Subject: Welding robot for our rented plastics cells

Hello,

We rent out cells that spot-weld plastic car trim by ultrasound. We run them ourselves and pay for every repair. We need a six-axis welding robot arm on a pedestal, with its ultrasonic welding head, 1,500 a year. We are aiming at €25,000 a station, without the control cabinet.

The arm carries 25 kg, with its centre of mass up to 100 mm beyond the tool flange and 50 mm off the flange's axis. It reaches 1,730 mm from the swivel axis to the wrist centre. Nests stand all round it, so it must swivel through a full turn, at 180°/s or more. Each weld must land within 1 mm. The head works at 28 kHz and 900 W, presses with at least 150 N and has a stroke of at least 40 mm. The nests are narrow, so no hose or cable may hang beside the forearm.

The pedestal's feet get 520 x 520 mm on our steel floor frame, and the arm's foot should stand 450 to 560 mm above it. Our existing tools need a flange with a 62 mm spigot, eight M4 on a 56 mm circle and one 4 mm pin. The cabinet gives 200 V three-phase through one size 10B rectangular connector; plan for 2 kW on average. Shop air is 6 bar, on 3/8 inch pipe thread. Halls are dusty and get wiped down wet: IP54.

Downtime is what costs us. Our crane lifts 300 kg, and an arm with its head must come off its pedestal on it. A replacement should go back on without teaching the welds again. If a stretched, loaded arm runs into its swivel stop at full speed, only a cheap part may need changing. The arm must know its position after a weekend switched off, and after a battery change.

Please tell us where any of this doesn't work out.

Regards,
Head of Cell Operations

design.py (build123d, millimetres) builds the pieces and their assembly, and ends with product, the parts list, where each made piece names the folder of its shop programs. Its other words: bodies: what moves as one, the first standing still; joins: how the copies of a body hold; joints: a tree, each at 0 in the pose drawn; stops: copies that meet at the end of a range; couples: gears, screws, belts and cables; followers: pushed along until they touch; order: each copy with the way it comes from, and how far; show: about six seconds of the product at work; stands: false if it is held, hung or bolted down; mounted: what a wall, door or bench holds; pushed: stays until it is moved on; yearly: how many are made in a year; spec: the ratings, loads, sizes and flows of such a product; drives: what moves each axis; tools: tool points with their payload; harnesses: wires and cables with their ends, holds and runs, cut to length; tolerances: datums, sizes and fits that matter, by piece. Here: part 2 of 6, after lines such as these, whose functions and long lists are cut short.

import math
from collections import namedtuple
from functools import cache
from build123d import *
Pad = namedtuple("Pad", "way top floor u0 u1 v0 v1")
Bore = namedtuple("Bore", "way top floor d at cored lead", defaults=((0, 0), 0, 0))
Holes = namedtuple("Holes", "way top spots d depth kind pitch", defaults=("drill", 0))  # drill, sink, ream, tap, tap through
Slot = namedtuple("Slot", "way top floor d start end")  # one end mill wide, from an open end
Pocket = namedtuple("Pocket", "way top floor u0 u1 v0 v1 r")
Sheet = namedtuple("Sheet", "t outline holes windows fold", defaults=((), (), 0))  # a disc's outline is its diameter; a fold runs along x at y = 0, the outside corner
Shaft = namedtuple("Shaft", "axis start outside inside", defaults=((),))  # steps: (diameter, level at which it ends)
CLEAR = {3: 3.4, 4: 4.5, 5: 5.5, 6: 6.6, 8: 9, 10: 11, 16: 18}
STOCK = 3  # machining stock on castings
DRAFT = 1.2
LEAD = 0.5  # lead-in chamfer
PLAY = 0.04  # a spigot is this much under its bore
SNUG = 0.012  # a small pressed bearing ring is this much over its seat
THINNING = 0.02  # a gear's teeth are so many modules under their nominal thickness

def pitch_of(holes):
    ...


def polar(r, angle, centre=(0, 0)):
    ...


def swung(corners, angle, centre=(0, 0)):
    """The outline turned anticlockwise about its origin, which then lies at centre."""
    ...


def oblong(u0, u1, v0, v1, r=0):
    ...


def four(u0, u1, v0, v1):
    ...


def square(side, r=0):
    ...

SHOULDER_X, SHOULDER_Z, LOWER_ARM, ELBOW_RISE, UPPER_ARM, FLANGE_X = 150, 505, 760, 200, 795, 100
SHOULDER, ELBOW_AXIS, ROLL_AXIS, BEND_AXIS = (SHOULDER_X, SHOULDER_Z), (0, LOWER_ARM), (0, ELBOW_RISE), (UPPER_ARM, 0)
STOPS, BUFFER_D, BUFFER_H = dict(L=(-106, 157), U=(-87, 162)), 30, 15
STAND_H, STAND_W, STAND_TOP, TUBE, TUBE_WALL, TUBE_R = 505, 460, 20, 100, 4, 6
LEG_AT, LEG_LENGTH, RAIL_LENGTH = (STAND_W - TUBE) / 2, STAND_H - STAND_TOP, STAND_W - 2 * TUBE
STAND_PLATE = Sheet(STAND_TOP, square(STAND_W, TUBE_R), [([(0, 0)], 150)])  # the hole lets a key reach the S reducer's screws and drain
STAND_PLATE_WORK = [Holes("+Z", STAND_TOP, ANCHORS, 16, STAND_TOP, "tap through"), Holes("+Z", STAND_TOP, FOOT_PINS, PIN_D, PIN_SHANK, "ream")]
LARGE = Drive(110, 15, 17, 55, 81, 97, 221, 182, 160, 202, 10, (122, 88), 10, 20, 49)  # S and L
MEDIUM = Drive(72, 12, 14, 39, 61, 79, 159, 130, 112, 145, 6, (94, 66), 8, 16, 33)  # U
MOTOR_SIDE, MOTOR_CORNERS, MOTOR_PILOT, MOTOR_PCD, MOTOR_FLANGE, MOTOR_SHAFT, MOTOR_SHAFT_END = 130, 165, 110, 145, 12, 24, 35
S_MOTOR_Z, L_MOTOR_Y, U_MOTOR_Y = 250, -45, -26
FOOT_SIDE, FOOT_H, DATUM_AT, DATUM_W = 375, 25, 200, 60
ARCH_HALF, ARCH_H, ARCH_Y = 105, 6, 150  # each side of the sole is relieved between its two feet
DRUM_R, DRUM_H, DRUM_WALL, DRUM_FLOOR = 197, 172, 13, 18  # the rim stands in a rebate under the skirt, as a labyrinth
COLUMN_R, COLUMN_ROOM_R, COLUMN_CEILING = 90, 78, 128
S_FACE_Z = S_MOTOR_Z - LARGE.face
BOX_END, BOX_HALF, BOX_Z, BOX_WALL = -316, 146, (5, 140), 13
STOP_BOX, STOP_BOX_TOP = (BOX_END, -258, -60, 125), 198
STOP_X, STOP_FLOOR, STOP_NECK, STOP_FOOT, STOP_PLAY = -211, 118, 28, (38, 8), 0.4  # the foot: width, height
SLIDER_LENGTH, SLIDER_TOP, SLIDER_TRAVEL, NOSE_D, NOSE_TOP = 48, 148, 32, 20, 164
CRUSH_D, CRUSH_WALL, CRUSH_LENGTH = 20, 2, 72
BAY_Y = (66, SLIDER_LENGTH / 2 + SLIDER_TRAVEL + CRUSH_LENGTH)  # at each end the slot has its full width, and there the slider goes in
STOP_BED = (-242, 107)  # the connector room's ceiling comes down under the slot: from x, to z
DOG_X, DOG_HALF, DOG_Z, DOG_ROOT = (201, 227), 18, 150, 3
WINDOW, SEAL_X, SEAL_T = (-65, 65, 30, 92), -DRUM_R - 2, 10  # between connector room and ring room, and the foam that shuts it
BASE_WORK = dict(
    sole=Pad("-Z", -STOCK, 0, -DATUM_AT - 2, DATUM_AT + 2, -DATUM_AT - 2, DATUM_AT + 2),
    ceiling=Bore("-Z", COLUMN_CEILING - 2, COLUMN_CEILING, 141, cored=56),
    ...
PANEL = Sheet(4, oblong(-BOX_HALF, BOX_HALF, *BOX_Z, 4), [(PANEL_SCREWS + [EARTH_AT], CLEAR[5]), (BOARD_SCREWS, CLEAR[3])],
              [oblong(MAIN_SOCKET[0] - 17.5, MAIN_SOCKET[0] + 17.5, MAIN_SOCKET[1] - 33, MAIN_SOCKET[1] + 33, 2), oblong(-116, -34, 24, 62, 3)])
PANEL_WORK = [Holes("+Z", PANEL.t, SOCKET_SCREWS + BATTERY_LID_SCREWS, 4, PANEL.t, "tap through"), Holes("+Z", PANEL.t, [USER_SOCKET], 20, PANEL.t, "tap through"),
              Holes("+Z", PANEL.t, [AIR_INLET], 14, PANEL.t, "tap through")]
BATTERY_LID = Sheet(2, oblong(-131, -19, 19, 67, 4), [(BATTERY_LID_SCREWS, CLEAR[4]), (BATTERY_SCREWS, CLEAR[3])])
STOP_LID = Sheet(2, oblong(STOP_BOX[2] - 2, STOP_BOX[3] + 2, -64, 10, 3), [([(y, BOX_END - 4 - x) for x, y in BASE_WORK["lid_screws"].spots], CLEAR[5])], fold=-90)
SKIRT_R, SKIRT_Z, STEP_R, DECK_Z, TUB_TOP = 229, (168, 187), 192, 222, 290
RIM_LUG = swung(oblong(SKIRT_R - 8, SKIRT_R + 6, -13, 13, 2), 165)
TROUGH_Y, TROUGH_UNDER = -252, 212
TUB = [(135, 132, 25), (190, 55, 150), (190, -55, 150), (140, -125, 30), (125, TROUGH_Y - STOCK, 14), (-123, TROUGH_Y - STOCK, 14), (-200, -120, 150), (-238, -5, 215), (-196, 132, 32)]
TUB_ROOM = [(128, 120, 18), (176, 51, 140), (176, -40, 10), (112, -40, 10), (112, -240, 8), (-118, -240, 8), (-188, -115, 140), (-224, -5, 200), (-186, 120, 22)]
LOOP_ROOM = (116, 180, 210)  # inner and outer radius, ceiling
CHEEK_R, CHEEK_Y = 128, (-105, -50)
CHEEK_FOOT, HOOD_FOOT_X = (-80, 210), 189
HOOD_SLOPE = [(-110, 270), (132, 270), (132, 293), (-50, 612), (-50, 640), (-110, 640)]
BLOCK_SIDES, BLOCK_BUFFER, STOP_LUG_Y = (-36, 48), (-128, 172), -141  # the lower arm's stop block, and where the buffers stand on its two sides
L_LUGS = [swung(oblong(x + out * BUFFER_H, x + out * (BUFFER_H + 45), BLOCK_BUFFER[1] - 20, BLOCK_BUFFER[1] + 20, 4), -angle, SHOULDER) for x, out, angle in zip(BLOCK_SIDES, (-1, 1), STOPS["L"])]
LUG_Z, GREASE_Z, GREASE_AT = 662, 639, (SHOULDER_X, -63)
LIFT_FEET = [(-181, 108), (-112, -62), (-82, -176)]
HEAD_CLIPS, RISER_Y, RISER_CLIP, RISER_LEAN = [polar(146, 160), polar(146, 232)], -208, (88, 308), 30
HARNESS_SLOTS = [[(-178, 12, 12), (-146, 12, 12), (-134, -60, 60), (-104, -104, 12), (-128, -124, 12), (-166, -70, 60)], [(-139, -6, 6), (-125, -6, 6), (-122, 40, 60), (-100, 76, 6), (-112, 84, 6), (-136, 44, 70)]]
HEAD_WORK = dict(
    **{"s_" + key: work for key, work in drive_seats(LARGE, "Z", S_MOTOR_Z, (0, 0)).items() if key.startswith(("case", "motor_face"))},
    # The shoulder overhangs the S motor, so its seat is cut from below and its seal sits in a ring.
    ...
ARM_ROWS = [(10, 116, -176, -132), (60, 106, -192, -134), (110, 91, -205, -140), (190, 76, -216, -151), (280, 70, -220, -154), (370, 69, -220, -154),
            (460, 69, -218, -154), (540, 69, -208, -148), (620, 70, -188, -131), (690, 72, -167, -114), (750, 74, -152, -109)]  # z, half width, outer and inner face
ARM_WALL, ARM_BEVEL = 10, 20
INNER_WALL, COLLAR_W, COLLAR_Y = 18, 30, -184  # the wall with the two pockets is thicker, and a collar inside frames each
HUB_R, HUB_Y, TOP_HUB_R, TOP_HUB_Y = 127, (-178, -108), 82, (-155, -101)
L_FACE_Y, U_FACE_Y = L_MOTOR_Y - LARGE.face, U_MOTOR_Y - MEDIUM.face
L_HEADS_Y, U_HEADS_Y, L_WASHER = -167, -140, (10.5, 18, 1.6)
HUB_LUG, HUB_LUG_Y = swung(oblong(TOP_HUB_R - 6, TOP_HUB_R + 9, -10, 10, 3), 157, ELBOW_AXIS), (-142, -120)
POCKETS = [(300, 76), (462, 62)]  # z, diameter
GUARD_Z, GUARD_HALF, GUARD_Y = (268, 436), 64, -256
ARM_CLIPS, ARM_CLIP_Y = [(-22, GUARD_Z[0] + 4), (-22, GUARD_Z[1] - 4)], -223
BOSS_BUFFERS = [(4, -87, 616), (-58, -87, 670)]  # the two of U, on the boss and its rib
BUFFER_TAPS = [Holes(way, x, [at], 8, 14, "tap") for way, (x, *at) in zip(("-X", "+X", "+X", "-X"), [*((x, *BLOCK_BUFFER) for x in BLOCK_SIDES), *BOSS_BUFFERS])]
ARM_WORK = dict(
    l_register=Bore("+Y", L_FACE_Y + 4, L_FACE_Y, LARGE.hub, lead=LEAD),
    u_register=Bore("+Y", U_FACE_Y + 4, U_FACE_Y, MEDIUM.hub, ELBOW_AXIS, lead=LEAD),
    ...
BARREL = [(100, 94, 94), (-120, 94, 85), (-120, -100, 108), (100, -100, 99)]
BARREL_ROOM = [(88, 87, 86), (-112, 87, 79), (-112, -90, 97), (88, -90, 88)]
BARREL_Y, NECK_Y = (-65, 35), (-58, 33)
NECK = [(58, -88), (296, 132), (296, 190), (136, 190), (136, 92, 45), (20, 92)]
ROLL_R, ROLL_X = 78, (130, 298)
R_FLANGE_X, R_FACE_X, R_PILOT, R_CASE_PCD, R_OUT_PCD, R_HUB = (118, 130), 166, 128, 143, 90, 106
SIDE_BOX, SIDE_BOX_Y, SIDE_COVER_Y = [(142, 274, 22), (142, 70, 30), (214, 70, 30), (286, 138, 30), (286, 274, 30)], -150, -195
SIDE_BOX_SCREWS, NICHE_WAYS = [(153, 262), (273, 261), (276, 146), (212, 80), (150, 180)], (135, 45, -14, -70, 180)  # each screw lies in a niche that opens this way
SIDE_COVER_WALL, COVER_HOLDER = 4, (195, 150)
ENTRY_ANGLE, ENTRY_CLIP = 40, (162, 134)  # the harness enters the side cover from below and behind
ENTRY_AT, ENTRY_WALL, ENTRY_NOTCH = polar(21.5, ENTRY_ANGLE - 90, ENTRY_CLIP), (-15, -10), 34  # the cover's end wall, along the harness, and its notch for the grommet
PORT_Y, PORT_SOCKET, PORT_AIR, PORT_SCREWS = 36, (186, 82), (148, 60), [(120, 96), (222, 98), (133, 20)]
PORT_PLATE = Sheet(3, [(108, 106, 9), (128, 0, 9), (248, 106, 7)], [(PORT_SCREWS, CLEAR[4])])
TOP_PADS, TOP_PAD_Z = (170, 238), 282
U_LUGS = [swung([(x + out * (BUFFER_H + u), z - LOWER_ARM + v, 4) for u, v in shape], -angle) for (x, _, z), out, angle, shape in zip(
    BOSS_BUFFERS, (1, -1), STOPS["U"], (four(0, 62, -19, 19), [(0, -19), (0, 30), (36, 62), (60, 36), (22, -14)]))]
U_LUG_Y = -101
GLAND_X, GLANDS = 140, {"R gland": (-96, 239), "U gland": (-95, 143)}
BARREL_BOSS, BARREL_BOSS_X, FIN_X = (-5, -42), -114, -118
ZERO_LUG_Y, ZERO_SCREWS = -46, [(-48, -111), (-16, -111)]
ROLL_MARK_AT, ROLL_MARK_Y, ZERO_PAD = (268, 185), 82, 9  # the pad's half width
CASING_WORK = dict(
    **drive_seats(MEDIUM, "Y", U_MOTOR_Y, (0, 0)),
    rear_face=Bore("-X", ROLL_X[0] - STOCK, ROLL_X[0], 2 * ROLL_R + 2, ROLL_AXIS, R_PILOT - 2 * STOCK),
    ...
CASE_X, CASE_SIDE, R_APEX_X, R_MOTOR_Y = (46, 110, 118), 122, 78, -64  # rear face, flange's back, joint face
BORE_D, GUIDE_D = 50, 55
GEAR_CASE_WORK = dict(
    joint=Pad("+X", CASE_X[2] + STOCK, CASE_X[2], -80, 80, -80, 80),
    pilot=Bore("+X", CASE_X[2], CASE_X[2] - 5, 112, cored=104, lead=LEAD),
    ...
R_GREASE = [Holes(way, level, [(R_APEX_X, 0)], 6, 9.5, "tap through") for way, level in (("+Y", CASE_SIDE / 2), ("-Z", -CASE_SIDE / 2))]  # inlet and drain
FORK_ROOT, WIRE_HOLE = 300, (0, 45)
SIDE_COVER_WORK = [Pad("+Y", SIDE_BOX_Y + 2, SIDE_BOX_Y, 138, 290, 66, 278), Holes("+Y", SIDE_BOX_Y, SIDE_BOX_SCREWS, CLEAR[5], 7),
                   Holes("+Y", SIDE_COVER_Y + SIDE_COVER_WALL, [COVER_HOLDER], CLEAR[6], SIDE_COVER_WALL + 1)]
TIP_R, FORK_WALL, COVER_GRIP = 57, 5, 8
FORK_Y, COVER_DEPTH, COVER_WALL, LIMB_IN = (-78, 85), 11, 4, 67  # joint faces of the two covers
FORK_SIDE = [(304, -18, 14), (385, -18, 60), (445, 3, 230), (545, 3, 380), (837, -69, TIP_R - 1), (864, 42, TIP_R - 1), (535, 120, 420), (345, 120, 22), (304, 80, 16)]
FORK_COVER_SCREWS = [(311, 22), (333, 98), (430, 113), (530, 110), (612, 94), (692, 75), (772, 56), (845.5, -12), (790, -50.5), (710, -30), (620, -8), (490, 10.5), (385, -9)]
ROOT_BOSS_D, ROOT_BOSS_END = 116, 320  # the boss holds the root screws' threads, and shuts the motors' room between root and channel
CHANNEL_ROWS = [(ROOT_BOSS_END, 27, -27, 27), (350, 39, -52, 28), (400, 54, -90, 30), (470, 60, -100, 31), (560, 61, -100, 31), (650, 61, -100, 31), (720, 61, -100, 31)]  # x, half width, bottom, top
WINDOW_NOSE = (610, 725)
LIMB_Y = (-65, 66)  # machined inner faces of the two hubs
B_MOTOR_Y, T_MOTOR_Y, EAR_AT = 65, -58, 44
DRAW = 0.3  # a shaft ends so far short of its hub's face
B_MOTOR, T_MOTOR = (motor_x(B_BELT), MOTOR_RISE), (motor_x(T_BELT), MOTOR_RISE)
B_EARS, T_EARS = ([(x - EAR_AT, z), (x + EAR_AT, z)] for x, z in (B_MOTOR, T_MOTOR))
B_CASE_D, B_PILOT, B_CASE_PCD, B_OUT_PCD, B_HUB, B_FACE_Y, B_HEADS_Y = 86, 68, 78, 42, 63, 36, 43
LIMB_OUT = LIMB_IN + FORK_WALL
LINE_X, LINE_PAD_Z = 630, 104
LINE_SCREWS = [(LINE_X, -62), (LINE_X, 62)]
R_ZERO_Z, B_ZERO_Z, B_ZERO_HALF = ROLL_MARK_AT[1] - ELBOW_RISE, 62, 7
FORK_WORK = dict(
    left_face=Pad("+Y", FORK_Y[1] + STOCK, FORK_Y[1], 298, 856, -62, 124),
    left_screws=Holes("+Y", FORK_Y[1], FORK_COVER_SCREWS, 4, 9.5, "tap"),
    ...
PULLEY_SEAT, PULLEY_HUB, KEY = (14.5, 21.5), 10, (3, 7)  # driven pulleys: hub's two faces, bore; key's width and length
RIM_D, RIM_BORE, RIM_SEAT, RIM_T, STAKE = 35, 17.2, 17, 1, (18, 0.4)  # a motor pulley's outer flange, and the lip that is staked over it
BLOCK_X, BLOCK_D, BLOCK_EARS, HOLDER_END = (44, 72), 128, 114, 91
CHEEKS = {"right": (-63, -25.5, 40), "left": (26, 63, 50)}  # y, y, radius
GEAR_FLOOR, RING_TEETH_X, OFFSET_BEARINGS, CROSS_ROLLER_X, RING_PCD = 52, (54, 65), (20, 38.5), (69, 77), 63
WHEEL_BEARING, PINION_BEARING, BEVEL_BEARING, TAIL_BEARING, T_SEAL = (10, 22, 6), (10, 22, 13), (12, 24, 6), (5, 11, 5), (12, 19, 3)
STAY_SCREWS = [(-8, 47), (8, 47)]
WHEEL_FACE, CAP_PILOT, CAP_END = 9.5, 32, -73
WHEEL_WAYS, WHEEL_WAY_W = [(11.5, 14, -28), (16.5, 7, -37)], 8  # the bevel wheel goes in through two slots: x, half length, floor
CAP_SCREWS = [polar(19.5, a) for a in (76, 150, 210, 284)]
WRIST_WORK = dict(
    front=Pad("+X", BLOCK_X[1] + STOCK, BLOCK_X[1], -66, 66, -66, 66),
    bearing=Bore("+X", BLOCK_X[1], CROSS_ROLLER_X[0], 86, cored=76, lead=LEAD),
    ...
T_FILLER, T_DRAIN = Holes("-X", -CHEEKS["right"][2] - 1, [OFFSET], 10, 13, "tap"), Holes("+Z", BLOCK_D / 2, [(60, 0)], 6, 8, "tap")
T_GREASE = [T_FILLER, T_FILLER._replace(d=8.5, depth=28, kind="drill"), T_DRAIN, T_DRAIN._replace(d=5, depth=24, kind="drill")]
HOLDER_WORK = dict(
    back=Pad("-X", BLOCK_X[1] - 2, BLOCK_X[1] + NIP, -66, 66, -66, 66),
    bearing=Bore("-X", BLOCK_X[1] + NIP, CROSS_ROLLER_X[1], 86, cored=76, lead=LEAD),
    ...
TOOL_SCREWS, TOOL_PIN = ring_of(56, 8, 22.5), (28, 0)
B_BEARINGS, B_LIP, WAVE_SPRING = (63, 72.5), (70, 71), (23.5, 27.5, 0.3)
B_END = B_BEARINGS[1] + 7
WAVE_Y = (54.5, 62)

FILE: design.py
B_SHAFT = Shaft("Y", WAVE_Y[0] + DRAW, [(PULLEY_HUB - 0.02, B_BEARINGS[0] + 0.2), (15, B_LIP[0]), (18, B_BEARINGS[1]), (15, B_END - 0.2), (PULLEY_HUB - 0.02, B_MOTOR_Y + PULLEY_SEAT[1] - DRAW)])
B_SHAFT_ENDS = [("-Y", B_SHAFT.start), ("+Y", B_SHAFT.outside[-1][1])]
BEVEL_BEARING_Y = (CAP_END + T_SEAL[2], CAP_END + T_SEAL[2] + BEVEL_BEARING[2])
TRUNNION = Shaft("Y", CAP_END, [(53, -LIMB_OUT), (49.99, -63), (CAP_PILOT - PLAY, -60.5)], [(T_SEAL[1], BEVEL_BEARING_Y[0]), (BEVEL_BEARING[1] - SNUG, BEVEL_BEARING_Y[1]), (29, -60.5)])  # it floats in its bearing
TRUNNION_WORK = [Holes("-Y", CAP_END, CAP_SCREWS, 7.5, 4.5, "sink"), Holes("-Y", CAP_END + 4.5, CAP_SCREWS, CLEAR[4], 5.5)]

# ---------------------------------------------------------------- welding head and dress, about the wrist centre
ADAPTER_X, ADAPTER_HALF, ADAPTER_Z = (96, 112), 40, (-118, 110)
SLIDE_X, SLIDE_HALF, SLIDE_Z, STROKE = (ADAPTER_X[1], 140, 158), 31, (-105, 92), 50  # base, rail, table's face
# The head comes off its adapter as one unit, by four screws that a key reaches through the table; dowels bring slide and clamp back to their places
SLIDE_SCREWS, SLIDE_HEADS_X, CLAMP_SCREWS = four(-20.5, 20.5, -32, 65), 134, four(-23.5, 23.5, -116, -84)
SLIDE_PINS, CLAMP_PINS, HEAD_DOWEL = [(-20.5, -90), (20.5, 45)], [(-23.5, -100), (23.5, -100)], (5, 12)
SWITCH_GROOVE, SWITCH_LENGTH = (122, 127, 4), 22  # from x, to x, depth
SWITCHES = {"up": (1, 20), "down": (-1, 20 - STROKE)}  # the side of the slide, and the level of each switch's lead
STACK_X, CLAMP_END, CLAMP_HALF, CLAMP_Z, CONVERTER_D = 196, 240, 30, (-127, -72), 36
PINCH_SCREWS, CLAMP_SINK = [(221, -100), (233, -100)], 30
# A copper tube blows air on the horn between welds: across, wall, bend radius; its straights, and the bends between them (positive toward the horn)
COOLING_D, COOLING_WALL, COOLING_R, COOLING_TOP, TUBE_CLIP = 4, 0.5, 10, -64, (10, -116)
COOLING_STRAIGHTS, COOLING_BENDS = (118, 16, 44), (80, -76)
LINE_SLOT, LINE_SLOT_X, LINE_TIE_Z = 12, FLANGE_X + 5.4, 101  # the head's lines come through the flange and up a slot under the slide
# A rotary union with slip rings lies in the flange's bore, so that T doesn't twist the lines. Its rotor sits in the adapter, and a stay on the wrist keeps its housing from turning
# The converter's two rings lie between insulating barriers, and the earth ring parts them from the signal rings; the air ways lie at the rear
UNION_X, UNION_D, UNION_SEAT, UNION_OUTLET_Z = (40, 96, 111), 46, 44, -12  # rear face, housing's end, rotor's end
UNION_GROOVE_W, UNION_GROOVE_Z, UNION_GROOVE_END, UNION_GROOVE_LEAD = 6, 19, 47, 1  # open to the rear, so that it slides over the stay's tongue
UNION_LOCK = Holes("-Y", -ADAPTER_HALF, [(106, 0)], 5, ADAPTER_HALF - UNION_SEAT / 2 + 0.5, "tap through")
STAY_TONGUE_HALF = UNION_GROOVE_W / 2 - 0.1
STAY_SIDE = [(STAY_TONGUE_HALF, UNION_GROOVE_Z + 1, 0.5), (STAY_TONGUE_HALF, 26, 3), (6, 34, 4), (14, 40, 3), (14, 53, 4)]
UNION_STAY = Sheet(2, STAY_SIDE + [(-u, v, r) for u, v, r in STAY_SIDE[::-1]], [(STAY_SCREWS, CLEAR[4])])
# A meter-out valve in each port of the slide holds the stroke to 0.3 m/s, so that the 1.8 kg land with 0.08 J
THROTTLE_D, THROTTLE_H = 10, 20
ADAPTER_WORK = [Holes("+X", ADAPTER_X[1], [(-10, LINE_TIE_Z), (10, LINE_TIE_Z)], 5, 16),
                Bore("-X", ADAPTER_X[0], FLANGE_X, 62, lead=LEAD), Bore("-X", FLANGE_X, ADAPTER_X[1] + 0.5, UNION_SEAT, lead=LEAD), Holes("-X", FLANGE_X, TOOL_SCREWS, CLEAR[4], 12),
                Holes("-X", FLANGE_X, [TOOL_PIN], 4.1, 5), Holes("+X", ADAPTER_X[1], TOOL_SCREWS, 8, 7, "sink"), Holes("+X", ADAPTER_X[1], SLIDE_SCREWS, 5, 16, "tap through"),
                Holes("+X", ADAPTER_X[1], SLIDE_PINS, HEAD_DOWEL[0], 16, "ream")]
CLAMP_WORK = [Bore("+Z", CLAMP_Z[1], CLAMP_Z[0] - 0.5, CONVERTER_D, (STACK_X, 0), lead=LEAD), Holes("+X", CLAMP_END, CLAMP_SCREWS, 9.5, CLAMP_SINK, "sink"),
              Holes("-X", SLIDE_X[2], CLAMP_SCREWS, CLEAR[5], CLAMP_END - CLAMP_SINK - SLIDE_X[2]),
              Holes("+Y", CLAMP_HALF, PINCH_SCREWS, CLEAR[5], CLAMP_HALF), Holes("-Y", -CLAMP_HALF, PINCH_SCREWS, 5, CLAMP_HALF, "tap"),
              Holes("-X", SLIDE_X[2], CLAMP_PINS, HEAD_DOWEL[0], 7, "ream"), Holes("+X", CLAMP_END, [TUBE_CLIP], 5, 9, "tap")]
CONVERTER_TOP, BOOSTER_END, HORN_END, SLIT = -30, -152, -342, 2
HORN_THREAD = Holes("+Z", BOOSTER_END, [(0, 0)], 8, 12, "tap")
SPANNER_HOLE = Holes("-X", -11, [(0, BOOSTER_END - 7)], 4, 3)
# Radius, z. With its stud it rings one wave long at 27.95 kHz; the tip is faced back to 28.00 on the analyser, 0.16 kHz a mm
HORN = [(0, BOOSTER_END), (10.5, BOOSTER_END), (11, BOOSTER_END - 0.5), (11, -166), (9, -170), (9, -205), (5, -228), (4, HORN_END + 0.5), (3.5, HORN_END), (0, HORN_END)]
VALVE_EDGE, VALVE_SCREWS, REGULATOR_SCREWS, SPARE_HOLE, VALVE_HOLDER = 78, [(118, 20), (154, 20)], [(200, 262), (254, 262)], (134, 266), (92, -45)
VALVE_Z, VALVE_H, VALVE_X, VALVE_CLIP = TOP_PAD_Z + 5, 30, (112, 170, 204), (50, 20)
COUPLER_CLIP, COUPLER_LENGTH = (sum(TOP_PADS) / 2, -19), 30  # the converter's cable parts here, so that its flexing length is changed by itself
VALVE_PLATE = Sheet(VALVE_Z - TOP_PAD_Z, [(42, -148, 5), (272, -148, 5), (272, 34, 5), (96, 34, 5), (96, -40, 8), (42, -40, 5)],
                    [([(x, y - VALVE_EDGE) for x, y in CASING_WORK["top_screws"].spots + [VALVE_HOLDER]], CLEAR[6])], fold=-90)
VALVE_PLATE_WORK = [Holes("+Z", 0, [(x, y - VALVE_EDGE) for x, y in (VALVE_CLIP, COUPLER_CLIP)], 5, VALVE_PLATE.t, "tap through"),
                    Holes("+Z", 0, [(x, y - VALVE_EDGE) for x, y in VALVE_SCREWS], 4, VALVE_PLATE.t, "tap through"),
                    Holes("+Y", 0, [(x, z - VALVE_Z) for x, z in REGULATOR_SCREWS + [SPARE_HOLE]], 4, VALVE_PLATE.t, "tap through")]
LINE_CLAMP, LINE_CLAMP_D, LINE_CLAMP_GRIP, LINE_CLAMP_SCREWS = (30, 42, 33), 12, 30, [(LINE_X, -13), (LINE_X, 13)]
LINE_BAR = Sheet(5, oblong(LINE_X - 15, LINE_X + 15, -72, 72, 4), [(LINE_SCREWS, CLEAR[5])])
LINE_BAR_WORK = [Holes("+Z", LINE_BAR.t, LINE_CLAMP_SCREWS, 6, LINE_BAR.t, "tap through")]
CLIP_D = {"Trunk clamp": 17, "Lead clamp": 12, "Conduit clamp": 27, "Small lead clamp": 9, "Motor lead clamp": 7, "Tube clamp": COOLING_D}
CONDUIT_D, HOLDER_FOOT, CLIP_TAB = {"Conduit holder": 34, "Small conduit holder": 27}, 11, 3


# ================================================================ features
WAYS = {sign + axis: Vector(*(float(sign + "1") * (axis == a) for a in "XYZ")) for axis in "XYZ" for sign in "+-"}
ADD, CUT, KEEP = Mode.ADD, Mode.SUBTRACT, Mode.INTERSECT


def spot(axis, level, at=(0, 0)):
    u, v = at[:2]
    return Vector({"X": (level, u, v), "Y": (u, level, v), "Z": (u, v, level)}[axis[-1]])


def across(axis, level=0):
    return {"X": Plane.YZ.offset(level), "Y": Plane.XZ.offset(-level), "Z": Plane.XY.offset(level)}[axis[-1]]


def facing(way, level=0, at=(0, 0), turn=0):
    """The place at that level whose z looks along way; its x is turned from the first cross axis toward the second."""
    return Location(Plane(spot(way, level, at), spot(way, 0, polar(1, turn)), WAYS[way]))


def rounded(corners):
    """For each corner of an outline: where its arc starts, the arc's middle, where it ends, and its radius (negative if clockwise)."""
    arcs = []
    for before, here, after in zip(corners[-1:] + corners[:-1], corners, corners[1:] + corners[:1]):
        p, r = Vector(*here[:2]), here[2] if len(here) > 2 else 0
        a, b = (Vector(*before[:2]) - p).normalized(), (Vector(*after[:2]) - p).normalized()
        if not r:
            arcs.append((p, p, p, 0))
            continue
        half = math.acos(a.dot(b)) / 2
        arcs.append((p + a * (r / math.tan(half)), p + (a + b).normalized() * (r / math.sin(half) - r), p + b * (r / math.tan(half)), math.copysign(r, b.cross(a).Z)))
    return arcs


def inset(corners, by):
    """The outline that lies so far inside this one."""
    hand = math.copysign(1, sum(a[0] * b[1] - b[0] * a[1] for a, b in zip(corners, corners[1:] + corners[:1])))
    moved = []
    for before, here, after in zip(corners[-1:] + corners[:-1], corners, corners[1:] + corners[:1]):
        p = Vector(*here[:2])
        a, b = (p - Vector(*before[:2])).normalized(), (Vector(*after[:2]) - p).normalized()
        q = p + Vector(-(a + b).Y, (a + b).X) * (hand * by / (1 + a.dot(b)))
        moved.append((q.X, q.Y, max(here[2] - by * hand * math.copysign(1, a.cross(b).Z), 2) if here[2:] and here[2] else 0))
    return moved


def outline(corners):
    arcs, edges = rounded(list(corners)), []
    for (start, middle, end, r), following in zip(arcs, arcs[1:] + arcs[:1]):
        if r:
            edges.append(Edge.make_three_point_arc(start, middle, end))
        edges.append(Edge.make_line(end, following[0]))
    face = Face(Wire(edges))
    return face if face.normal_at().Z > 0 else -face


def disc(d, at=(0, 0)):
    return Pos(*at[:2]) * Face(Wire.make_circle(d / 2))


def lobe(r, at, left, right):
    """A circle with tangents to two points, which lie left and right when looking toward it."""
    (a, p), (b, q) = ((math.degrees(math.atan2(v - at[1], u - at[0])), math.degrees(math.acos(r / math.dist((u, v), at)))) for u, v in (left, right))
    start, end = b + q, b + q + (a - p - b - q) % 360
    arc = Edge.make_three_point_arc(*(Vector(*polar(r, angle, at)) for angle in (start, (start + end) / 2, end)))
    corners = [Vector(*c) for c in (polar(r, end, at), left, right, polar(r, start, at))]
    return Face(Wire([arc, *(Edge.make_line(s, e) for s, e in zip(corners, corners[1:]))]))


def prism(axis, shape, start, end, mode=ADD, edges=(0, 0), draft=0):
    """Extrudes an outline from one level to another, narrowing by the draft, with the edges of its two ends rounded."""
    face = across(axis, start) * (outline(shape) if isinstance(shape, list) else shape)
    way = spot(axis, math.copysign(1, end - start))
    with BuildPart() as feature:
        extrude(face if face.normal_at().dot(way) > 0 else -face, abs(end - start), dir=way, taper=draft)
        for r, which in zip(edges, (0, -1)):
            if r:
                fillet(feature.faces().sort_by(Axis((0, 0, 0), way))[which].edges(), r)
    add(feature.part, mode=mode)


def rod(axis, d, start, end, spots=((0, 0),), mode=ADD, edges=(0, 0), draft=0):
    with BuildPart() as feature:
        prism(axis, disc(d), start, end, edges=edges, draft=draft)
    with Locations(*(spot(axis, 0, at) for at in spots)):
        add(feature.part, mode=mode)


def revolved(axis, profile):
    way, side = spot(axis, 1), spot(axis, 0, polar(1, 187))
    return Solid.revolve(Plane((0, 0, 0), side, side.cross(way)) * outline(profile), 360, Axis((0, 0, 0), way))


def turned(axis, profile, spots=((0, 0),), mode=ADD):
    """Revolves a half section of (radius, level) about the axis."""
    with Locations(*(spot(axis, 0, at) for at in spots)):
        add(revolved(axis, profile), mode=mode)


def lofted(axis, sections, mode=ADD, ruled=False):
    add(Solid.make_loft([(across(axis, level) * outline(corners)).outer_wire() for level, corners in sections], ruled), mode=mode)


def blend(part, r):
    """Fillets the crease that the last feature made."""
    fillet(part.edges(Select.NEW), r)


def drill_of(holes):
    """The drill that starts these holes, and how deep its full diameter goes."""
    if holes.kind.startswith("tap"):
        return round(holes.d - pitch_of(holes) + 0.01, 1), holes.depth + (2 * pitch_of(holes) if holes.kind == "tap" else 0)
    return (holes.d - 0.2, holes.depth + 1) if holes.kind == "ream" else (holes.d, holes.depth)


def machined(work):
    tools = []
    for cut in work.values() if isinstance(work, dict) else work:
        into = -float(cut.way[0] + "1")
        if isinstance(cut, (Pad, Pocket)):
            tools.append(Solid.extrude(across(cut.way, cut.floor) * outline(oblong(*cut[3:])), spot(cut.way, cut.top - into - cut.floor)))
            continue
        if isinstance(cut, Slot):
            with BuildSketch(across(cut.way, cut.floor)) as slot:
                SlotCenterPoint((Vector(cut.start) + Vector(cut.end)) / 2, cut.end, cut.d)
            tools.append(Solid.extrude(slot.sketch.face(), spot(cut.way, cut.top - into - cut.floor)))
            continue
        r = cut.d / 2
        if isinstance(cut, Bore):
            depth, spots = abs(cut.floor - cut.top), [cut.at]
            section = [(r + cut.lead, 0), (r, cut.lead)][not cut.lead:] + [(r, depth), (0, depth)]
        else:
            (drill, depth), spots = drill_of(cut), cut.spots
            point = 0 if cut.kind == "sink" else drill / 2 * math.tan(math.radians(20))
            step = [(drill / 2, cut.depth)] * (drill < cut.d) + [(drill / 2, depth)] * (depth > cut.depth)
            section = [(r, -1), (r, cut.depth), *step, (0, depth + point)]
        tool = revolved(cut.way, [(radius, cut.top + into * deep) for radius, deep in [(0, section[0][1])] + section])
        tools += [tool.moved(Location(spot(cut.way, 0, at))) for at in spots]
    add(tools, mode=CUT)


def stepped(start, steps, inside=False):
    """The (radius, level) line of a shaft's outside or bore, with a chamfer on each edge that stands out."""
    line, sign = [], -1 if inside else 1
    for k, (d, end) in enumerate(steps):
        for level, other, way in ((start, k - 1, 1), (end, k + 1, -1)):
            drop = sign * (d - steps[other][0]) / 2 if 0 <= other < len(steps) else 9
            edge = 0.3 if drop >= 1 and end - start >= 2 else 0
            line += [(d / 2 - sign * edge, level), (d / 2, level + way * edge)][::way] if edge else [(d / 2, level)]
        start = end
    return line


def shaft(sizes, at=(0, 0)):
    bore = stepped(sizes.start, sizes.inside, True) if sizes.inside else [(0, sizes.start), (0, sizes.outside[-1][1])]
    turned(sizes.axis, stepped(sizes.start, sizes.outside) + bore[::-1], [at])


def fold_of(sizes):
    """Inside radius, set-back from the outside corner, and bend allowance."""
    r, angle = sizes.t * (1.5 if sizes.t > 5 else 1), math.radians(abs(sizes.fold))
    return r, (r + sizes.t) * math.tan(angle / 2), angle * (r + (0.43 if r > sizes.t else 0.38) * sizes.t)


def sheet(sizes):
    """A blank with its outer face on z = 0; what lies beyond y = 0 is folded up, or with a negative angle all lies and folds downward."""
    with BuildSketch() as blank:
        add(outline(sizes.outline) if isinstance(sizes.outline, list) else disc(sizes.outline))
        for spots, d in sizes.holes:
            with Locations(*spots):
                Circle(d / 2, mode=CUT)
        for window in sizes.windows:
            add(outline(window), mode=CUT)
    if not sizes.fold:
        extrude(blank.sketch, sizes.t)
        return
    r, back, _ = fold_of(sizes)
    up = math.copysign(1, sizes.fold)
    flat = extrude(blank.sketch, up * sizes.t, mode=Mode.PRIVATE)
    web, flange = flat.split(across("Y", -back), Keep.TOP), flat.split(across("Y", back), Keep.BOTTOM)
    add(web)
    revolve(web.faces().sort_by(Axis.Y)[-1], Axis((0, -back, up * (r + sizes.t)), (up, 0, 0)), abs(sizes.fold))
    add(flange.rotate(Axis.X, sizes.fold))


def flank(module, teeth, shift=0):
    """An involute tooth's side at 20 degrees, from root to tip: (radius, half angle)."""
    alpha, pitch = math.radians(20), module * teeth / 2
    base, root, tip = pitch * math.cos(alpha), pitch + module * (shift - 1.25), pitch + module * (shift + 1)
    half = (math.pi * module / 2 + 2 * shift * module * math.tan(alpha) - THINNING * module) / (2 * pitch) + math.tan(alpha) - alpha
    low = max(base, root)
    side = [(r, math.degrees(half - math.tan(math.acos(base / r)) + math.acos(base / r))) for r in (low, (low + tip) / 2, tip)]
    return [(root, side[0][1])] * (root < base) + side


def tooth_gaps(module, teeth, shift, start, end):
    """Cuts the gaps of a spur gear about X; a tooth points along +y."""
    side, edges = flank(module, teeth, shift), []
    left, right = ([Vector(*polar(r, 180 / teeth + way * (180 / teeth - a))) for r, a in side] for way in (-1, 1))
    beyond = Vector(*polar(side[-1][0] + module, 180 / teeth))
    for points in (left, right):
        edges += [Edge.make_three_point_arc(*points[-3:]), Edge.make_line(points[-1], beyond)] + [Edge.make_line(*points[:2])] * (len(points) > 3)
    gap = Face(Wire(edges + [Edge.make_line(left[0], right[0])]))
    extrude([across("X", start) * Rot(0, 0, 360 * k / teeth) * gap for k in range(teeth)], end - start, dir=(1, 0, 0), mode=CUT)


def bevel_teeth(module, teeth, mate, face, hub_d, hub_end, bore, phase=0):
    """A straight bevel gear for a right angle, with its apex at the origin and its hub toward +z."""
    cone = math.atan2(teeth, mate)
    reach, virtual = module * teeth / 2 / math.sin(cone), teeth / math.cos(cone)
    toe, pitch = 1 - face / reach, module * virtual / 2
    place = lambda out, rise: (out * math.sin(cone) + rise * math.cos(cone), out * math.cos(cone) - rise * math.sin(cone))
    heel, tip, back = place(reach + 0.05, -1.25 * module), place(reach * toe - 0.05, -1.25 * module * toe), place(reach + 0.05, -1.48 * module)
    front = place(reach * toe - 0.05, -1.7 * module * toe)
    turned("Z", [(bore / 2, front[1]), front, tip, heel, back, (hub_d / 2, back[1]), (hub_d / 2, hub_end), (bore / 2, hub_end)])
    side = [polar(r, a, (-pitch, 0)) for r, a in flank(module, virtual)[-3:]]
    side = [(-1.4 * module, side[0][1])] + side
    corners = [Vector(place(reach, rise)[0], way * half, place(reach, rise)[1]) for way in (1, -1) for rise, half in side[::way]]
    tooth = Solid.make_loft([Wire.make_polygon([c * size for c in corners]) for size in (toe, 1)], True)
    add([tooth.rotate(Axis.Z, 360 * (k + phase) / teeth) for k in range(teeth)])


# ================================================================ castings
@cache
def base_casting():
    with BuildPart() as connector_room:
        prism("X", inset(oblong(-BOX_HALF, BOX_HALF, *BOX_Z, 20), BOX_WALL), BOX_END - 5, -DRUM_R - 2, edges=(0, 5))
        prism("Y", [(STOP_BED[0] - 12, BOX_Z[1]), (*STOP_BED, 10), (0, STOP_BED[1]), (0, BOX_Z[1])], -BOX_HALF, BOX_HALF, CUT)
    with BuildPart() as part:
        rod("Z", 2 * DRUM_R, -STOCK, DRUM_H, edges=(0, 2), draft=DRAFT)
        prism("X", oblong(-BOX_HALF, BOX_HALF, *BOX_Z, 5), BOX_END - STOCK, -100)
        blend(part, 5)
        prism("Z", square(FOOT_SIDE, 20), -STOCK, FOOT_H + 2, edges=(0, 3), draft=DRAFT)
        blend(part, 4)
        prism("Z", oblong(-DATUM_W / 2, DATUM_W / 2, -DATUM_AT, DATUM_AT, 3), -STOCK, FOOT_H, edges=(0, 2))
        prism("Z", oblong(0, DATUM_AT, -DATUM_W / 2, DATUM_W / 2, 3), -STOCK, FOOT_H, edges=(0, 2))
        prism("Z", oblong(BOX_END - STOCK, *STOP_BOX[1:], 5), BOX_Z[1] - 1, STOP_BOX_TOP + STOCK)
        blend(part, 4)
        for side in (-1, 1):
            prism("Y", [(-ARCH_HALF - 10, -5), (ARCH_HALF + 10, -5), (ARCH_HALF - 12, ARCH_H, 10), (12 - ARCH_HALF, ARCH_H, 10)], side * ARCH_Y, side * (DATUM_AT + 5), CUT)
        # The ring room in which the harness rolls, the hollow under the reducer's column, and the connector room
        wall = DRUM_R - DRUM_WALL
        turned("Z", [(COLUMN_R + 4, DRUM_FLOOR, 14), (wall - 4, DRUM_FLOOR, 14), (wall, DRUM_H + 1), (0, DRUM_H + 1), (0, S_FACE_Z + 4), (COLUMN_R, S_FACE_Z + 4, 2)], mode=CUT)
        turned("Z", [(0, -5), (COLUMN_ROOM_R + 4, -5), (COLUMN_ROOM_R, COLUMN_CEILING - 2, 5), (29, COLUMN_CEILING - 2), (27, COLUMN_CEILING + 10, 5), (0, COLUMN_CEILING + 10)], mode=CUT)
        add(connector_room.part, mode=CUT)
        prism("X", oblong(*WINDOW, 12), -210, -150, CUT)
        prism("Y", oblong(-10, 10, DRUM_FLOOR - 2, DRUM_FLOOR + 14, 6), -115, 115, CUT)  # the ring room drains into the column's hollow
        prism("Z", oblong(BOX_END + 16, STOP_BOX[1] - 12, STOP_BOX[2] + 18, STOP_BOX[3] - 17, 8), BOX_Z[1], STOP_BOX_TOP + 5, CUT, (4, 0))
    return part.part


def make_base():
    with BuildPart() as part:
        add(base_casting())
        machined(BASE_WORK)
        prism("Y", oblong(STOP_X - STOP_FOOT[0] / 2, STOP_X + STOP_FOOT[0] / 2, STOP_FLOOR, STOP_FLOOR + STOP_FOOT[1]), -sum(BAY_Y) / 2, sum(BAY_Y) / 2, CUT)
    return part.part


def hood():
    """The scoop that braces the shoulder cheek and wraps the front of the L motor."""
    cone = lambda wall: [(0, 265), (HOOD_FOOT_X - 4 - wall, 265), (HOOD_FOOT_X - 4 - wall, 292 + wall / 3, 30), (385 - wall, 650), (0, 650)]
    with BuildPart() as room:
        prism("Y", lobe(CHEEK_R - 15, SHOULDER, (0, 262), (CHEEK_FOOT[1] - 20, 262)), CHEEK_Y[1], 140, edges=(10, 0))
        turned("Z", cone(15), mode=KEEP)
    with BuildPart() as part:
        prism("Y", lobe(CHEEK_R, SHOULDER, (CHEEK_FOOT[0], 275), (CHEEK_FOOT[1], 275)), CHEEK_Y[0], 135, edges=(6, 0))
        turned("Z", cone(0), mode=KEEP)
        prism("X", HOOD_SLOPE, -100, 300, KEEP)
        add(room.part, mode=CUT)
        prism("Y", oblong(-110, 112, 260, 650), CHEEK_Y[1], 140, CUT)
    return part.part

@cache
def head_casting():
    with BuildPart() as tub:
        prism("Z", TUB, SKIRT_Z[1] - 2, TUB_TOP)
        prism("X", [(-270, 170), (-196, 170), (-196, TROUGH_UNDER, 8), (-270, TROUGH_UNDER)], -250, 250, CUT)
    with BuildPart() as part:
        turned("Z", [(0, SKIRT_Z[0]), (SKIRT_R, SKIRT_Z[0], 2), (SKIRT_R - 0.5, SKIRT_Z[1], 4), (STEP_R + 2, SKIRT_Z[1], 8), (STEP_R, DECK_Z, 12), (0, DECK_Z)])
        add(tub.part)
        prism("Z", TUB_ROOM, DECK_Z, TUB_TOP + 1, CUT, (5, 0))
        add(hood())
        prism("Z", oblong(CHEEK_FOOT[0], 135, CHEEK_Y[0] + 1, CHEEK_Y[1] - 1, 6), DECK_Z - 1, 282)
        rod("Y", 190, CHEEK_Y[1] - 1, L_MOTOR_Y + STOCK, [SHOULDER], edges=(0, 5))
        rod("Z", 228, DECK_Z - 1, S_MOTOR_Z + STOCK, edges=(0, 8))
        blend(part, 3)
        turned("Z", [(0, S_MOTOR_Z + STOCK), (86, S_MOTOR_Z + STOCK), (86, 462, 40), (45, 560), (0, 560)], mode=CUT)  # well in which the S motor is lifted out
        # Pads for the user's equipment, zero lugs, grease boss, stop dog, stop lugs and bosses
        prism("Y", oblong(0, 125, 229, 288, 6), 125, 138)
        prism("Z", oblong(116, 190, -104, -80, 5), 615, LUG_Z)
        blend(part, 6)
        rod("Z", 20, 615, GREASE_Z, [GREASE_AT])
        blend(part, 2.5)
        dog = [(DOG_HALF, DOG_Z, 2), (DOG_HALF, SKIRT_Z[0] + 0.3, DOG_ROOT), (DOG_HALF + 6, SKIRT_Z[0] + 0.3, 0), (DOG_HALF + 6, SKIRT_Z[0] + 4, 0)]
        prism("X", dog + [(-y, z, r) for y, z, r in dog[::-1]], *DOG_X)
        prism("Z", RIM_LUG, SKIRT_Z[0] + 3, SKIRT_Z[1] + 2, edges=(1.5, 1.5))
        prism("X", oblong(-32, 32, 226, 268, 5), 182, 194, edges=(0, 1.5))
        for side in (-1, 1):
            prism("Z", [(168, side * 62, 3), (212, side * 62, 10), (212, side * 98, 10), (145, side * 98, 3)], 272, 282, edges=(2, 2))
        for lug in L_LUGS:
            prism("Y", lug, CHEEK_Y[0] + 8, STOP_LUG_Y, edges=(0, 2))
            prism("Y", inset(lug, -5), CHEEK_Y[0] + 1, CHEEK_Y[0] - 5, draft=45)
        rod("Z", 28, DECK_Z - 1, TUB_TOP, LIFT_FEET)
        prism("Y", [(108, 262), (118, 262), (118, 320, 6), (74, 320, 6), (74, 296, 10)], RISER_Y, RISER_Y + 12)
        # Rooms for the two reducers and the harness
        inner, outer, ceiling = LOOP_ROOM
        seat, pilot = S_MOTOR_Z - LARGE.seat - STOCK, LARGE.pilot / 2 - STOCK
        turned("Z", [(0, 160), (DRUM_R + 1, 160), (DRUM_R + 0.5, DRUM_H + 3, 4), (outer + 1, DRUM_H + 3), (outer, ceiling, 14), (inner, ceiling, 12), (inner - 1, seat), (pilot, seat), (pilot, S_MOTOR_Z - LARGE.wall),
                     (MOTOR_PILOT / 2 - STOCK, S_MOTOR_Z - LARGE.wall), (MOTOR_PILOT / 2 - STOCK, 260), (0, 260)], mode=CUT)
        turned("Y", [(0, -110), (pilot, -110), (pilot, L_MOTOR_Y - LARGE.wall), (20, L_MOTOR_Y - LARGE.wall), (20, -35), (0, -35)], [SHOULDER], CUT)
        for slot in HARNESS_SLOTS:
            prism("Z", slot, ceiling - 12, DECK_Z + 6, CUT)
        prism("Y", oblong(-92, 92, 232, 272, 10), -260, -232, CUT)
    return part.part


def make_turning_head():
    with BuildPart() as part:
        add(head_casting())
        machined(HEAD_WORK)
    return part.part


def arm_section(half, outer, inner):
    bevel = min(ARM_BEVEL, 0.36 * (inner - outer))
    return [(half, outer, 14), (half, inner - bevel, 14), (half - bevel, inner, 14), (bevel - half, inner, 14), (-half, inner - bevel, 14), (-half, outer, 14)]


@cache
def arm_casting():
    with BuildPart() as core:
        lofted("Z", [(z, inset(arm_section(half, outer, inner - INNER_WALL + ARM_WALL), ARM_WALL)) for z, half, outer, inner in ARM_ROWS[2:-2]])
        for z, d in POCKETS:
            turned("Y", [(0, COLLAR_Y), (d / 2 + COLLAR_W, COLLAR_Y, 12), (d / 2 + 2.5 * COLLAR_W, -150), (0, -150)], [(0, z)], CUT)
    with BuildPart() as part:
        lofted("Z", [(z, arm_section(*row)) for z, *row in ARM_ROWS])
        rod("Y", 2 * HUB_R, *HUB_Y, edges=(14, 3))
        blend(part, 20)
        rod("Y", 2 * TOP_HUB_R, *TOP_HUB_Y, [ELBOW_AXIS], edges=(10, 3))
        blend(part, 20)
        prism("Y", HUB_LUG, *HUB_LUG_Y, edges=(2, 2))
        blend(part, 2)
        # Stop block at the shoulder, stop boss at the elbow, walls of the harness channel
        prism("Y", oblong(*BLOCK_SIDES, 112, 200, 10), -160, -112, edges=(0, 2))
        prism("Y", oblong(-67, 4, 590, 642, 20), -160, -70, edges=(0, 8), draft=2)
        blend(part, 12)
        (front, *on_boss), (back, *on_rib) = BOSS_BUFFERS
        prism("X", [(-150, 625), (-96, 625), (-102, 690), (-150, 690)], back + 4, -6, edges=(5, 5))
        prism("Y", [(back, 620), (-10, 620), (-10, 668, 6), (-42, on_rib[1] + 17, 4), (back, on_rib[1] + 17, 2)], -150, -71)
        rod("X", BUFFER_D + 1, front - 14, front, [on_boss])
        for side in (-1, 1):
            prism("X", [(-195, GUARD_Z[0] - 14), (GUARD_Y - STOCK, GUARD_Z[0], 6), (GUARD_Y - STOCK, GUARD_Z[1], 6), (-195, GUARD_Z[1] + 8)], side * (GUARD_HALF - 14), side * (GUARD_HALF + 2), edges=(2, 2))
            blend(part, 5)
        rod("Y", 18, ARM_CLIP_Y - 2, -214, ARM_CLIPS)
        blend(part, 3)
        # The arm is cored out through its two round pockets
        add(core.part, mode=CUT)
        for z, d in POCKETS:
            turned("Y", [(0, COLLAR_Y - 2), (d / 2 - 2, COLLAR_Y - 2), (d / 2 - 2, -157), (d / 2 + 4, -149), (0, -149)], [(0, z)], CUT)
            blend(part, 3)
        # The hub is a cup over the reducer's screws; the output screws lie in dishes
        turned("Y", [(0, -100), (115, -100), (114, L_FACE_Y + 2, 3), (86, L_FACE_Y + 2), (85, L_FACE_Y + 4), (0, L_FACE_Y + 4)], mode=CUT)
        turned("Y", [(0, L_HEADS_Y - STOCK), (79, L_HEADS_Y - STOCK, 6), (105, -225), (0, -225)], mode=CUT)
        turned("Y", [(0, U_HEADS_Y - STOCK), (61, U_HEADS_Y - STOCK, 4), (72, -195), (0, -195)], [ELBOW_AXIS], CUT)
    return part.part


def make_lower_arm():
    with BuildPart() as part:
        add(arm_casting())
        machined(ARM_WORK)
        machined(BUFFER_TAPS)
    return part.part


def entry_corner(level):
    """The corner of the side box that lies behind this level along the harness."""
    return swung(oblong(level - 60, level, -80, 80), ENTRY_ANGLE, ENTRY_AT)


@cache
def casing_casting():
    with BuildPart() as box_room:
        prism("Y", inset(SIDE_BOX, 7), SIDE_BOX_Y - 5, NECK_Y[0])
        rod("X", 2 * ROLL_R - 2, 100, 300, [ROLL_AXIS], CUT)
        rod("Y", 15, SIDE_BOX_Y - 6, NECK_Y[0] + 1, SIDE_BOX_SCREWS, CUT)
        prism("Y", oblong(140, ENTRY_CLIP[0] + 8, ENTRY_CLIP[1] - 8, ENTRY_CLIP[1] + 8, 7), SIDE_BOX_Y - 6, SIDE_BOX_Y + 20, CUT)
        prism("Y", entry_corner(ENTRY_WALL[1] + 3), SIDE_BOX_Y - 6, SIDE_BOX_Y + 6, CUT)
    with BuildPart() as neck_room:
        prism("Y", [(104, -30, 8), (258, 113, 6), (146, 113, 10), (126, 83, 20), (72, 83, 6), (104, 30, 60)], NECK_Y[0] + 14, NECK_Y[1] - 10, edges=(4, 4))
    with BuildPart() as crescent:
        prism("Y", BARREL_ROOM, 0, BARREL_Y[0] + 7)
        prism("Y", oblong(-130, 0, -42, 50), 0, BARREL_Y[0], KEEP)
        rod("Y", MOTOR_CORNERS + 12, 0, BARREL_Y[0], mode=CUT)
    with BuildPart() as part:
        prism("Y", NECK, *NECK_Y, edges=(20, 20))
        rod("X", 2 * ROLL_R, ROLL_X[0] - STOCK, ROLL_X[1] + STOCK, [ROLL_AXIS])
        blend(part, 5)
        prism("Y", BARREL, BARREL_Y[0] - STOCK, BARREL_Y[1], edges=(8, 4))
        blend(part, 3)
        prism("Y", SIDE_BOX, SIDE_BOX_Y - STOCK, -18, edges=(0, 8))
        prism("Y", [(-30, 90), (FIN_X, 90, 4), (FIN_X, 0), (-30, 0)], -64, -46, edges=(3, 3))  # fin
        blend(part, 5)
        prism("Y", oblong(-57, -7, -120, -85, 6), -62, ZERO_LUG_Y, edges=(2, 2))  # lug of the zero pointers
        prism("Y", inset(PORT_PLATE.outline, -2), 0, PORT_Y + 2)
        prism("Y", oblong(ROLL_MARK_AT[0] - 20, ROLL_X[1] - 1, ROLL_MARK_AT[1] - ZERO_PAD, ROLL_MARK_AT[1] + ZERO_PAD, 2), ROLL_R - 8, ROLL_MARK_Y + 2)
        rod("X", 24, GLAND_X - 2, GLAND_X + 5, GLANDS.values())
        rod("X", 16, BARREL_BOSS_X, BARREL_BOSS_X + 14, [BARREL_BOSS], edges=(1.5, 0))
        for lug in U_LUGS:
            prism("Y", lug, -34, U_LUG_Y, edges=(3, 2))
        for x in TOP_PADS:
            prism("Z", oblong(x - 11, x + 11, -55, 55, 10), 245, TOP_PAD_Z)
            blend(part, 3)
        # Rooms for the U motor, the U reducer, the roll drive and the wiring
        prism("Y", BARREL_ROOM, U_MOTOR_Y + STOCK, 45, CUT, (2, 0))
        pilot, wall = MEDIUM.pilot / 2 - STOCK, U_MOTOR_Y - MEDIUM.wall
        turned("Y", [(0, -70), (pilot, -70), (pilot, wall), (20, wall), (20, 0), (0, 0)], mode=CUT)
        turned("X", [(0, 120), (R_PILOT / 2 - STOCK, 120), (R_PILOT / 2 - STOCK, 158), (70, 164, 3), (70, 260, 3), (66, 263), (66, 305), (0, 305)], [ROLL_AXIS], CUT)
        add([box_room.part, neck_room.part, crescent.part], mode=CUT)
        prism("Y", oblong(174, 204, 238, 266, 8), -90, -10, CUT)
        prism("Y", [(133, 40, 8), (162, 40, 10), (206, 78, 10), (206, 100, 8), (133, 100, 10)], -30, 45, CUT)
        prism("Y", oblong(158, 202, 80, 108, 9), -70, -20, CUT)
    return part.part


def make_elbow_casing():
    with BuildPart() as part:
        add(casing_casting())
        machined(CASING_WORK)
    return part.part


def entry_notch(width):
    """Across the harness, from the box's face outward."""
    half, top = width / 2, 15 + width / 2
    return [(-half - 1, -3), (half + 1, -3), (half, top, half - 1), (-half, top, half - 1)]


ENTRY = facing("-Y", SIDE_BOX_Y, ENTRY_AT, ENTRY_ANGLE)


def niches(r, floor):
    for at, way in zip(SIDE_BOX_SCREWS, NICHE_WAYS):
        prism("Y", swung(oblong(-r, 30, -r, r, r - 0.5), way, at), SIDE_COVER_Y - 1, floor, CUT, draft=2.5)


def side_cover_room():
    with BuildPart() as room:
        prism("Y", inset(SIDE_BOX, 6), SIDE_BOX_Y + 3, SIDE_COVER_Y + SIDE_COVER_WALL, edges=(0, 5), draft=10)
        niches(12, SIDE_BOX_Y + 4)
        prism("Y", entry_corner(ENTRY_WALL[1]), SIDE_COVER_Y - 1, SIDE_BOX_Y + 4, CUT, draft=DRAFT)
        add(ENTRY * Solid.extrude(across("X", ENTRY_WALL[0] - 5) * outline(entry_notch(ENTRY_NOTCH)), (12, 0, 0)))
        prism("Y", entry_corner(ENTRY_WALL[0] - 2), SIDE_COVER_Y - 1, SIDE_BOX_Y + 4, CUT, draft=DRAFT)
    return room.part


@cache
def side_cover_casting():
    rim = SIDE_BOX_Y - 6
    with BuildPart() as part:
        prism("Y", SIDE_BOX, SIDE_BOX_Y + 2, rim, edges=(0, 1.5), draft=2)
        prism("Y", inset(SIDE_BOX, 3), rim, SIDE_COVER_Y, edges=(0, 9), draft=10)
        add(side_cover_room(), mode=CUT)
        niches(8, rim)
        prism("Y", entry_corner(ENTRY_WALL[0]), SIDE_COVER_Y - 1, SIDE_BOX_Y + 4, CUT, draft=DRAFT)
    return part.part


def make_elbow_cover():
    with BuildPart() as part:
        add(side_cover_casting())
        machined(SIDE_COVER_WORK)
    return part.part


@cache
def gear_case_casting():
    with BuildPart() as part:
        rod("X", CASE_SIDE, CASE_X[0], CASE_X[1], edges=(10, 0))
        prism("Y", oblong(CASE_X[0] + 1, CASE_X[1] - 1, -33, 33, 6), R_MOTOR_Y - STOCK, -30)
        blend(part, 3)
        rod("X", 2 * ROLL_R, CASE_X[1], CASE_X[2] + STOCK, edges=(1.5, 0))
        turned("X", [(0, 40), (29, 40), (29, CASE_X[0] + 11), (52, CASE_X[0] + 11, 5), (52, 125), (0, 125)], mode=CUT)
    return part.part


def make_roll_gear_case():
    with BuildPart() as part:
        add(gear_case_casting())
        machined(GEAR_CASE_WORK)
        machined(R_GREASE)
    return part.part


def fork_hollows(wall):
    """Cuts the scoop under the arch and the window between the limbs, each larger by wall."""
    lofted("X", [(x - wall * (x < 330), oblong(-half - wall, half + wall, low - wall, top + wall, min(0.96 * half, 44) + wall)) for x, half, low, top in CHANNEL_ROWS], CUT)
    with BuildSketch(Plane.XY.offset(-110)) as window:
        with Locations((WINDOW_NOSE[1], 0)):
            Ellipse(WINDOW_NOSE[1] - WINDOW_NOSE[0] + wall, LIMB_IN + wall)
            Rectangle(200, 2 * (LIMB_IN + wall), align=(Align.MIN, Align.CENTER))
    extrude(window.sketch, 250, mode=CUT)


@cache
def fork_casting():
    with BuildPart() as room:  # for motors and belts
        prism("Y", inset(FORK_SIDE, FORK_WALL + 1), FORK_Y[0] - 5, FORK_Y[1] + 5)
        fork_hollows(FORK_WALL)
        rod("X", ROOT_BOSS_D, FORK_ROOT, ROOT_BOSS_END, mode=CUT)
        for face, inner in zip(FORK_Y, (-64, 68)):
            rod("Y", 10, face * 1.1, inner, FORK_COVER_SCREWS, CUT)
        for ears, y in ((B_EARS, B_MOTOR_Y), (T_EARS, T_MOTOR_Y)):
            out = math.copysign(1, y)
            for x, _ in ears:
                prism("Y", oblong(x - 6, x + 6, -30, 130), y - 12 * out, y - 2 * out, CUT)
            rod("Y", 16, y - 12 * out, y + 2 * out, ears, CUT)
        rod("Y", 88, LIMB_IN, LIMB_OUT + 2, [BEND_AXIS], CUT)
        rod("Z", 16, 86, 110, LINE_SCREWS, CUT)
    with BuildPart() as part:
        prism("Y", FORK_SIDE, FORK_Y[0] - STOCK, FORK_Y[1] + STOCK)
        turned("X", [(0, FORK_ROOT - STOCK), (ROLL_R - 1, FORK_ROOT - STOCK), (ROLL_R - 1, 320, 12), (38, 385, 60), (25, 440), (0, 440)])
        blend(part, 5)
        rod("Z", 18, 90, LINE_PAD_Z + 2, LINE_SCREWS)
        blend(part, 3)
        fork_hollows(0)
        blend(part, 4)
        # Pads for the zero notches of R and B
        prism("Y", oblong(FORK_ROOT - 2, FORK_ROOT + 14, R_ZERO_Z - ZERO_PAD, R_ZERO_Z + ZERO_PAD, 2), ROLL_R - 10, ROLL_MARK_Y)
        prism("Z", oblong(UPPER_ARM - B_ZERO_HALF, UPPER_ARM + B_ZERO_HALF, LIMB_IN + 0.5, FORK_Y[1] - 2, 2), B_ZERO_Z - 8, B_ZERO_Z)
        rod("X", BORE_D + 2, FORK_ROOT - 5, 330, mode=CUT)
        rod("Y", 92, LIMB_Y[1] - 2, LIMB_IN + 1, [BEND_AXIS])
        rod("Y", 80, LIMB_Y[0] + 2, -LIMB_IN - 1, [BEND_AXIS])
        add(room.part, mode=CUT)
        rod("Y", 58, -90, 90, [BEND_AXIS], CUT)
    return part.part


def make_fork():
    with BuildPart() as part:
        add(fork_casting())
        machined(FORK_WORK)
        rod("Y", 100, *LIMB_Y, [BEND_AXIS], CUT)
    return part.part


def cover_work(face):
    out = math.copysign(1, face)
    inner, outer = ("-Y", "+Y")[::int(out)]
    floor = face + out * (COVER_DEPTH - COVER_WALL)
    return [Pad(inner, face - 2 * out, face, 300, 856, -62, 124), Holes(inner, face, FORK_COVER_SCREWS, CLEAR[4], COVER_GRIP + 1),
            Bore(inner, floor, floor + 1.5 * out, RIM_D + 7, B_MOTOR if out > 0 else T_MOTOR),  # room for the pulley's flange
            Holes(outer, face + out * COVER_DEPTH, FORK_COVER_SCREWS, 8, COVER_DEPTH - COVER_GRIP, "sink")]


def fork_cover_room(face):
    out = math.copysign(1, face)
    top = face + out * COVER_DEPTH
    with BuildPart() as room:
        prism("Y", inset(FORK_SIDE, FORK_WALL), face - 3 * out, top - out * COVER_WALL, edges=(0, 2), draft=3)
        rod("Y", 10.5, top, face - 4 * out, FORK_COVER_SCREWS, CUT, draft=3)
    return room.part


@cache
def fork_cover_casting(face):
    out = math.copysign(1, face)
    top = face + out * COVER_DEPTH
    with BuildPart() as part:
        prism("Y", FORK_SIDE, face - 2 * out, top, edges=(0, 4), draft=3)
        add(fork_cover_room(face), mode=CUT)
    return part.part


def make_fork_cover(face):
    with BuildPart() as part:
        add(fork_cover_casting(face))
        machined(cover_work(face))
    return part.part


def make_left_cover():
    return make_fork_cover(FORK_Y[1])


def make_right_cover():
    return make_fork_cover(FORK_Y[0])


def wrist_block():
    with BuildSketch() as block:
        Circle(BLOCK_D / 2)
        RectangleRounded(BLOCK_EARS, BLOCK_EARS, 10)
        fillet([v for v in block.vertices() if abs(math.hypot(v.X, v.Y) - BLOCK_D / 2) < 0.01 and min(abs(v.X), abs(v.Y)) > 1], 10)
    return block.face()


@cache
def wrist_casting():
    with BuildPart() as part:
        prism("X", wrist_block(), BLOCK_X[0], BLOCK_X[1] + STOCK, edges=(4, 0))
        for y0, y1, r in CHEEKS.values():
            inner, outer = sorted((y0, y1), key=abs)
            prism("Y", lobe(r, (0, 0), (54, -r - 1), (54, r + 1)), inner, math.copysign(abs(outer) - 11, outer), edges=(3, 1.5))
            blend(part, 3)
            rod("Y", 2 * r - 4, inner * 1.5, math.copysign(abs(outer) + 2, outer))
        prism("Y", oblong(0, 54, -22, 22), -63, -40)
        prism("Y", [(-B_ZERO_HALF - 4, 44), (B_ZERO_HALF + 4, 44), (B_ZERO_HALF, B_ZERO_Z, 2), (-B_ZERO_HALF, B_ZERO_Z, 2)], 54, 65)  # lug of the zero notch
        rod("X", 17, T_FILLER.top, T_FILLER.top + 10, T_FILLER.spots)
        turned("X", [(0, 30), (BORE_D / 2 - 0.5, 30), (BORE_D / 2, GEAR_FLOOR + STOCK), (38, GEAR_FLOOR + STOCK, 3), (38, 80), (0, 80)], mode=CUT)
        rod("Y", B_CASE_D - 4, 70, B_FACE_Y + 5, mode=CUT, edges=(0, 4))
    return part.part


def make_wrist_body():
    with BuildPart() as part:
        add(wrist_casting())
        machined(WRIST_WORK)
        machined(T_GREASE)
        for x, half, floor in WHEEL_WAYS:
            with BuildSketch(across("Y", floor)):
                with Locations((x, 0)):
                    SlotCenterToCenter(2 * half, WHEEL_WAY_W, rotation=90)
            extrude(amount=floor - CAP_END, mode=CUT)
    return part.part


@cache
def holder_casting():
    with BuildPart() as part:
        prism("X", wrist_block(), BLOCK_X[1] - 2, HOLDER_END + 2, draft=DRAFT)
        rod("X", 77.5, HOLDER_END + 3, BLOCK_X[1] - 3, mode=CUT, draft=1.5)
    return part.part


def make_bearing_holder():
    with BuildPart() as part:
        add(holder_casting())
        machined(HOLDER_WORK)
    return part.part


# ================================================================ sheet, tube and turned pieces
def plate(sizes, work=()):
    with BuildPart() as part:
        sheet(sizes)
        if work:
            machined(work)
    return part.part


def lathed(sizes, work=()):
    with BuildPart() as part:
        shaft(sizes)
        if work:
            machined(work)
    return part.part


def square_tube(length):
    with BuildPart() as part:
        with BuildSketch():
            RectangleRounded(TUBE, TUBE, TUBE_R)
            RectangleRounded(TUBE - 2 * TUBE_WALL, TUBE - 2 * TUBE_WALL, TUBE_R - TUBE_WALL, mode=CUT)
        extrude(amount=length)
    return part.part


def make_pedestal_leg():
    return square_tube(LEG_LENGTH)


def make_pedestal_rail():
    return square_tube(RAIL_LENGTH)


def make_pedestal_top():
    return plate(STAND_PLATE, STAND_PLATE_WORK)


def make_connector_plate():
    return plate(PANEL, PANEL_WORK)


def make_battery_lid():
    return plate(BATTERY_LID)


def make_stop_lid():
    return plate(STOP_LID)


def make_stop_slider():
    with BuildPart() as part:
        for width, top in ((STOP_FOOT[0], STOP_FLOOR + STOP_FOOT[1] - STOP_PLAY), (STOP_NECK, SLIDER_TOP)):
            with BuildSketch(Plane.XY.offset(STOP_FLOOR)):
                Rectangle(width - STOP_PLAY, SLIDER_LENGTH)
            extrude(amount=top - STOP_FLOOR)
        rod("Z", NOSE_D, SLIDER_TOP, NOSE_TOP)
    return part.part


def make_crush_tube():
    with BuildPart() as part:
        with BuildSketch():
            Circle(CRUSH_D / 2)
            Circle(CRUSH_D / 2 - CRUSH_WALL, mode=CUT)
        extrude(amount=CRUSH_LENGTH)
    return part.part
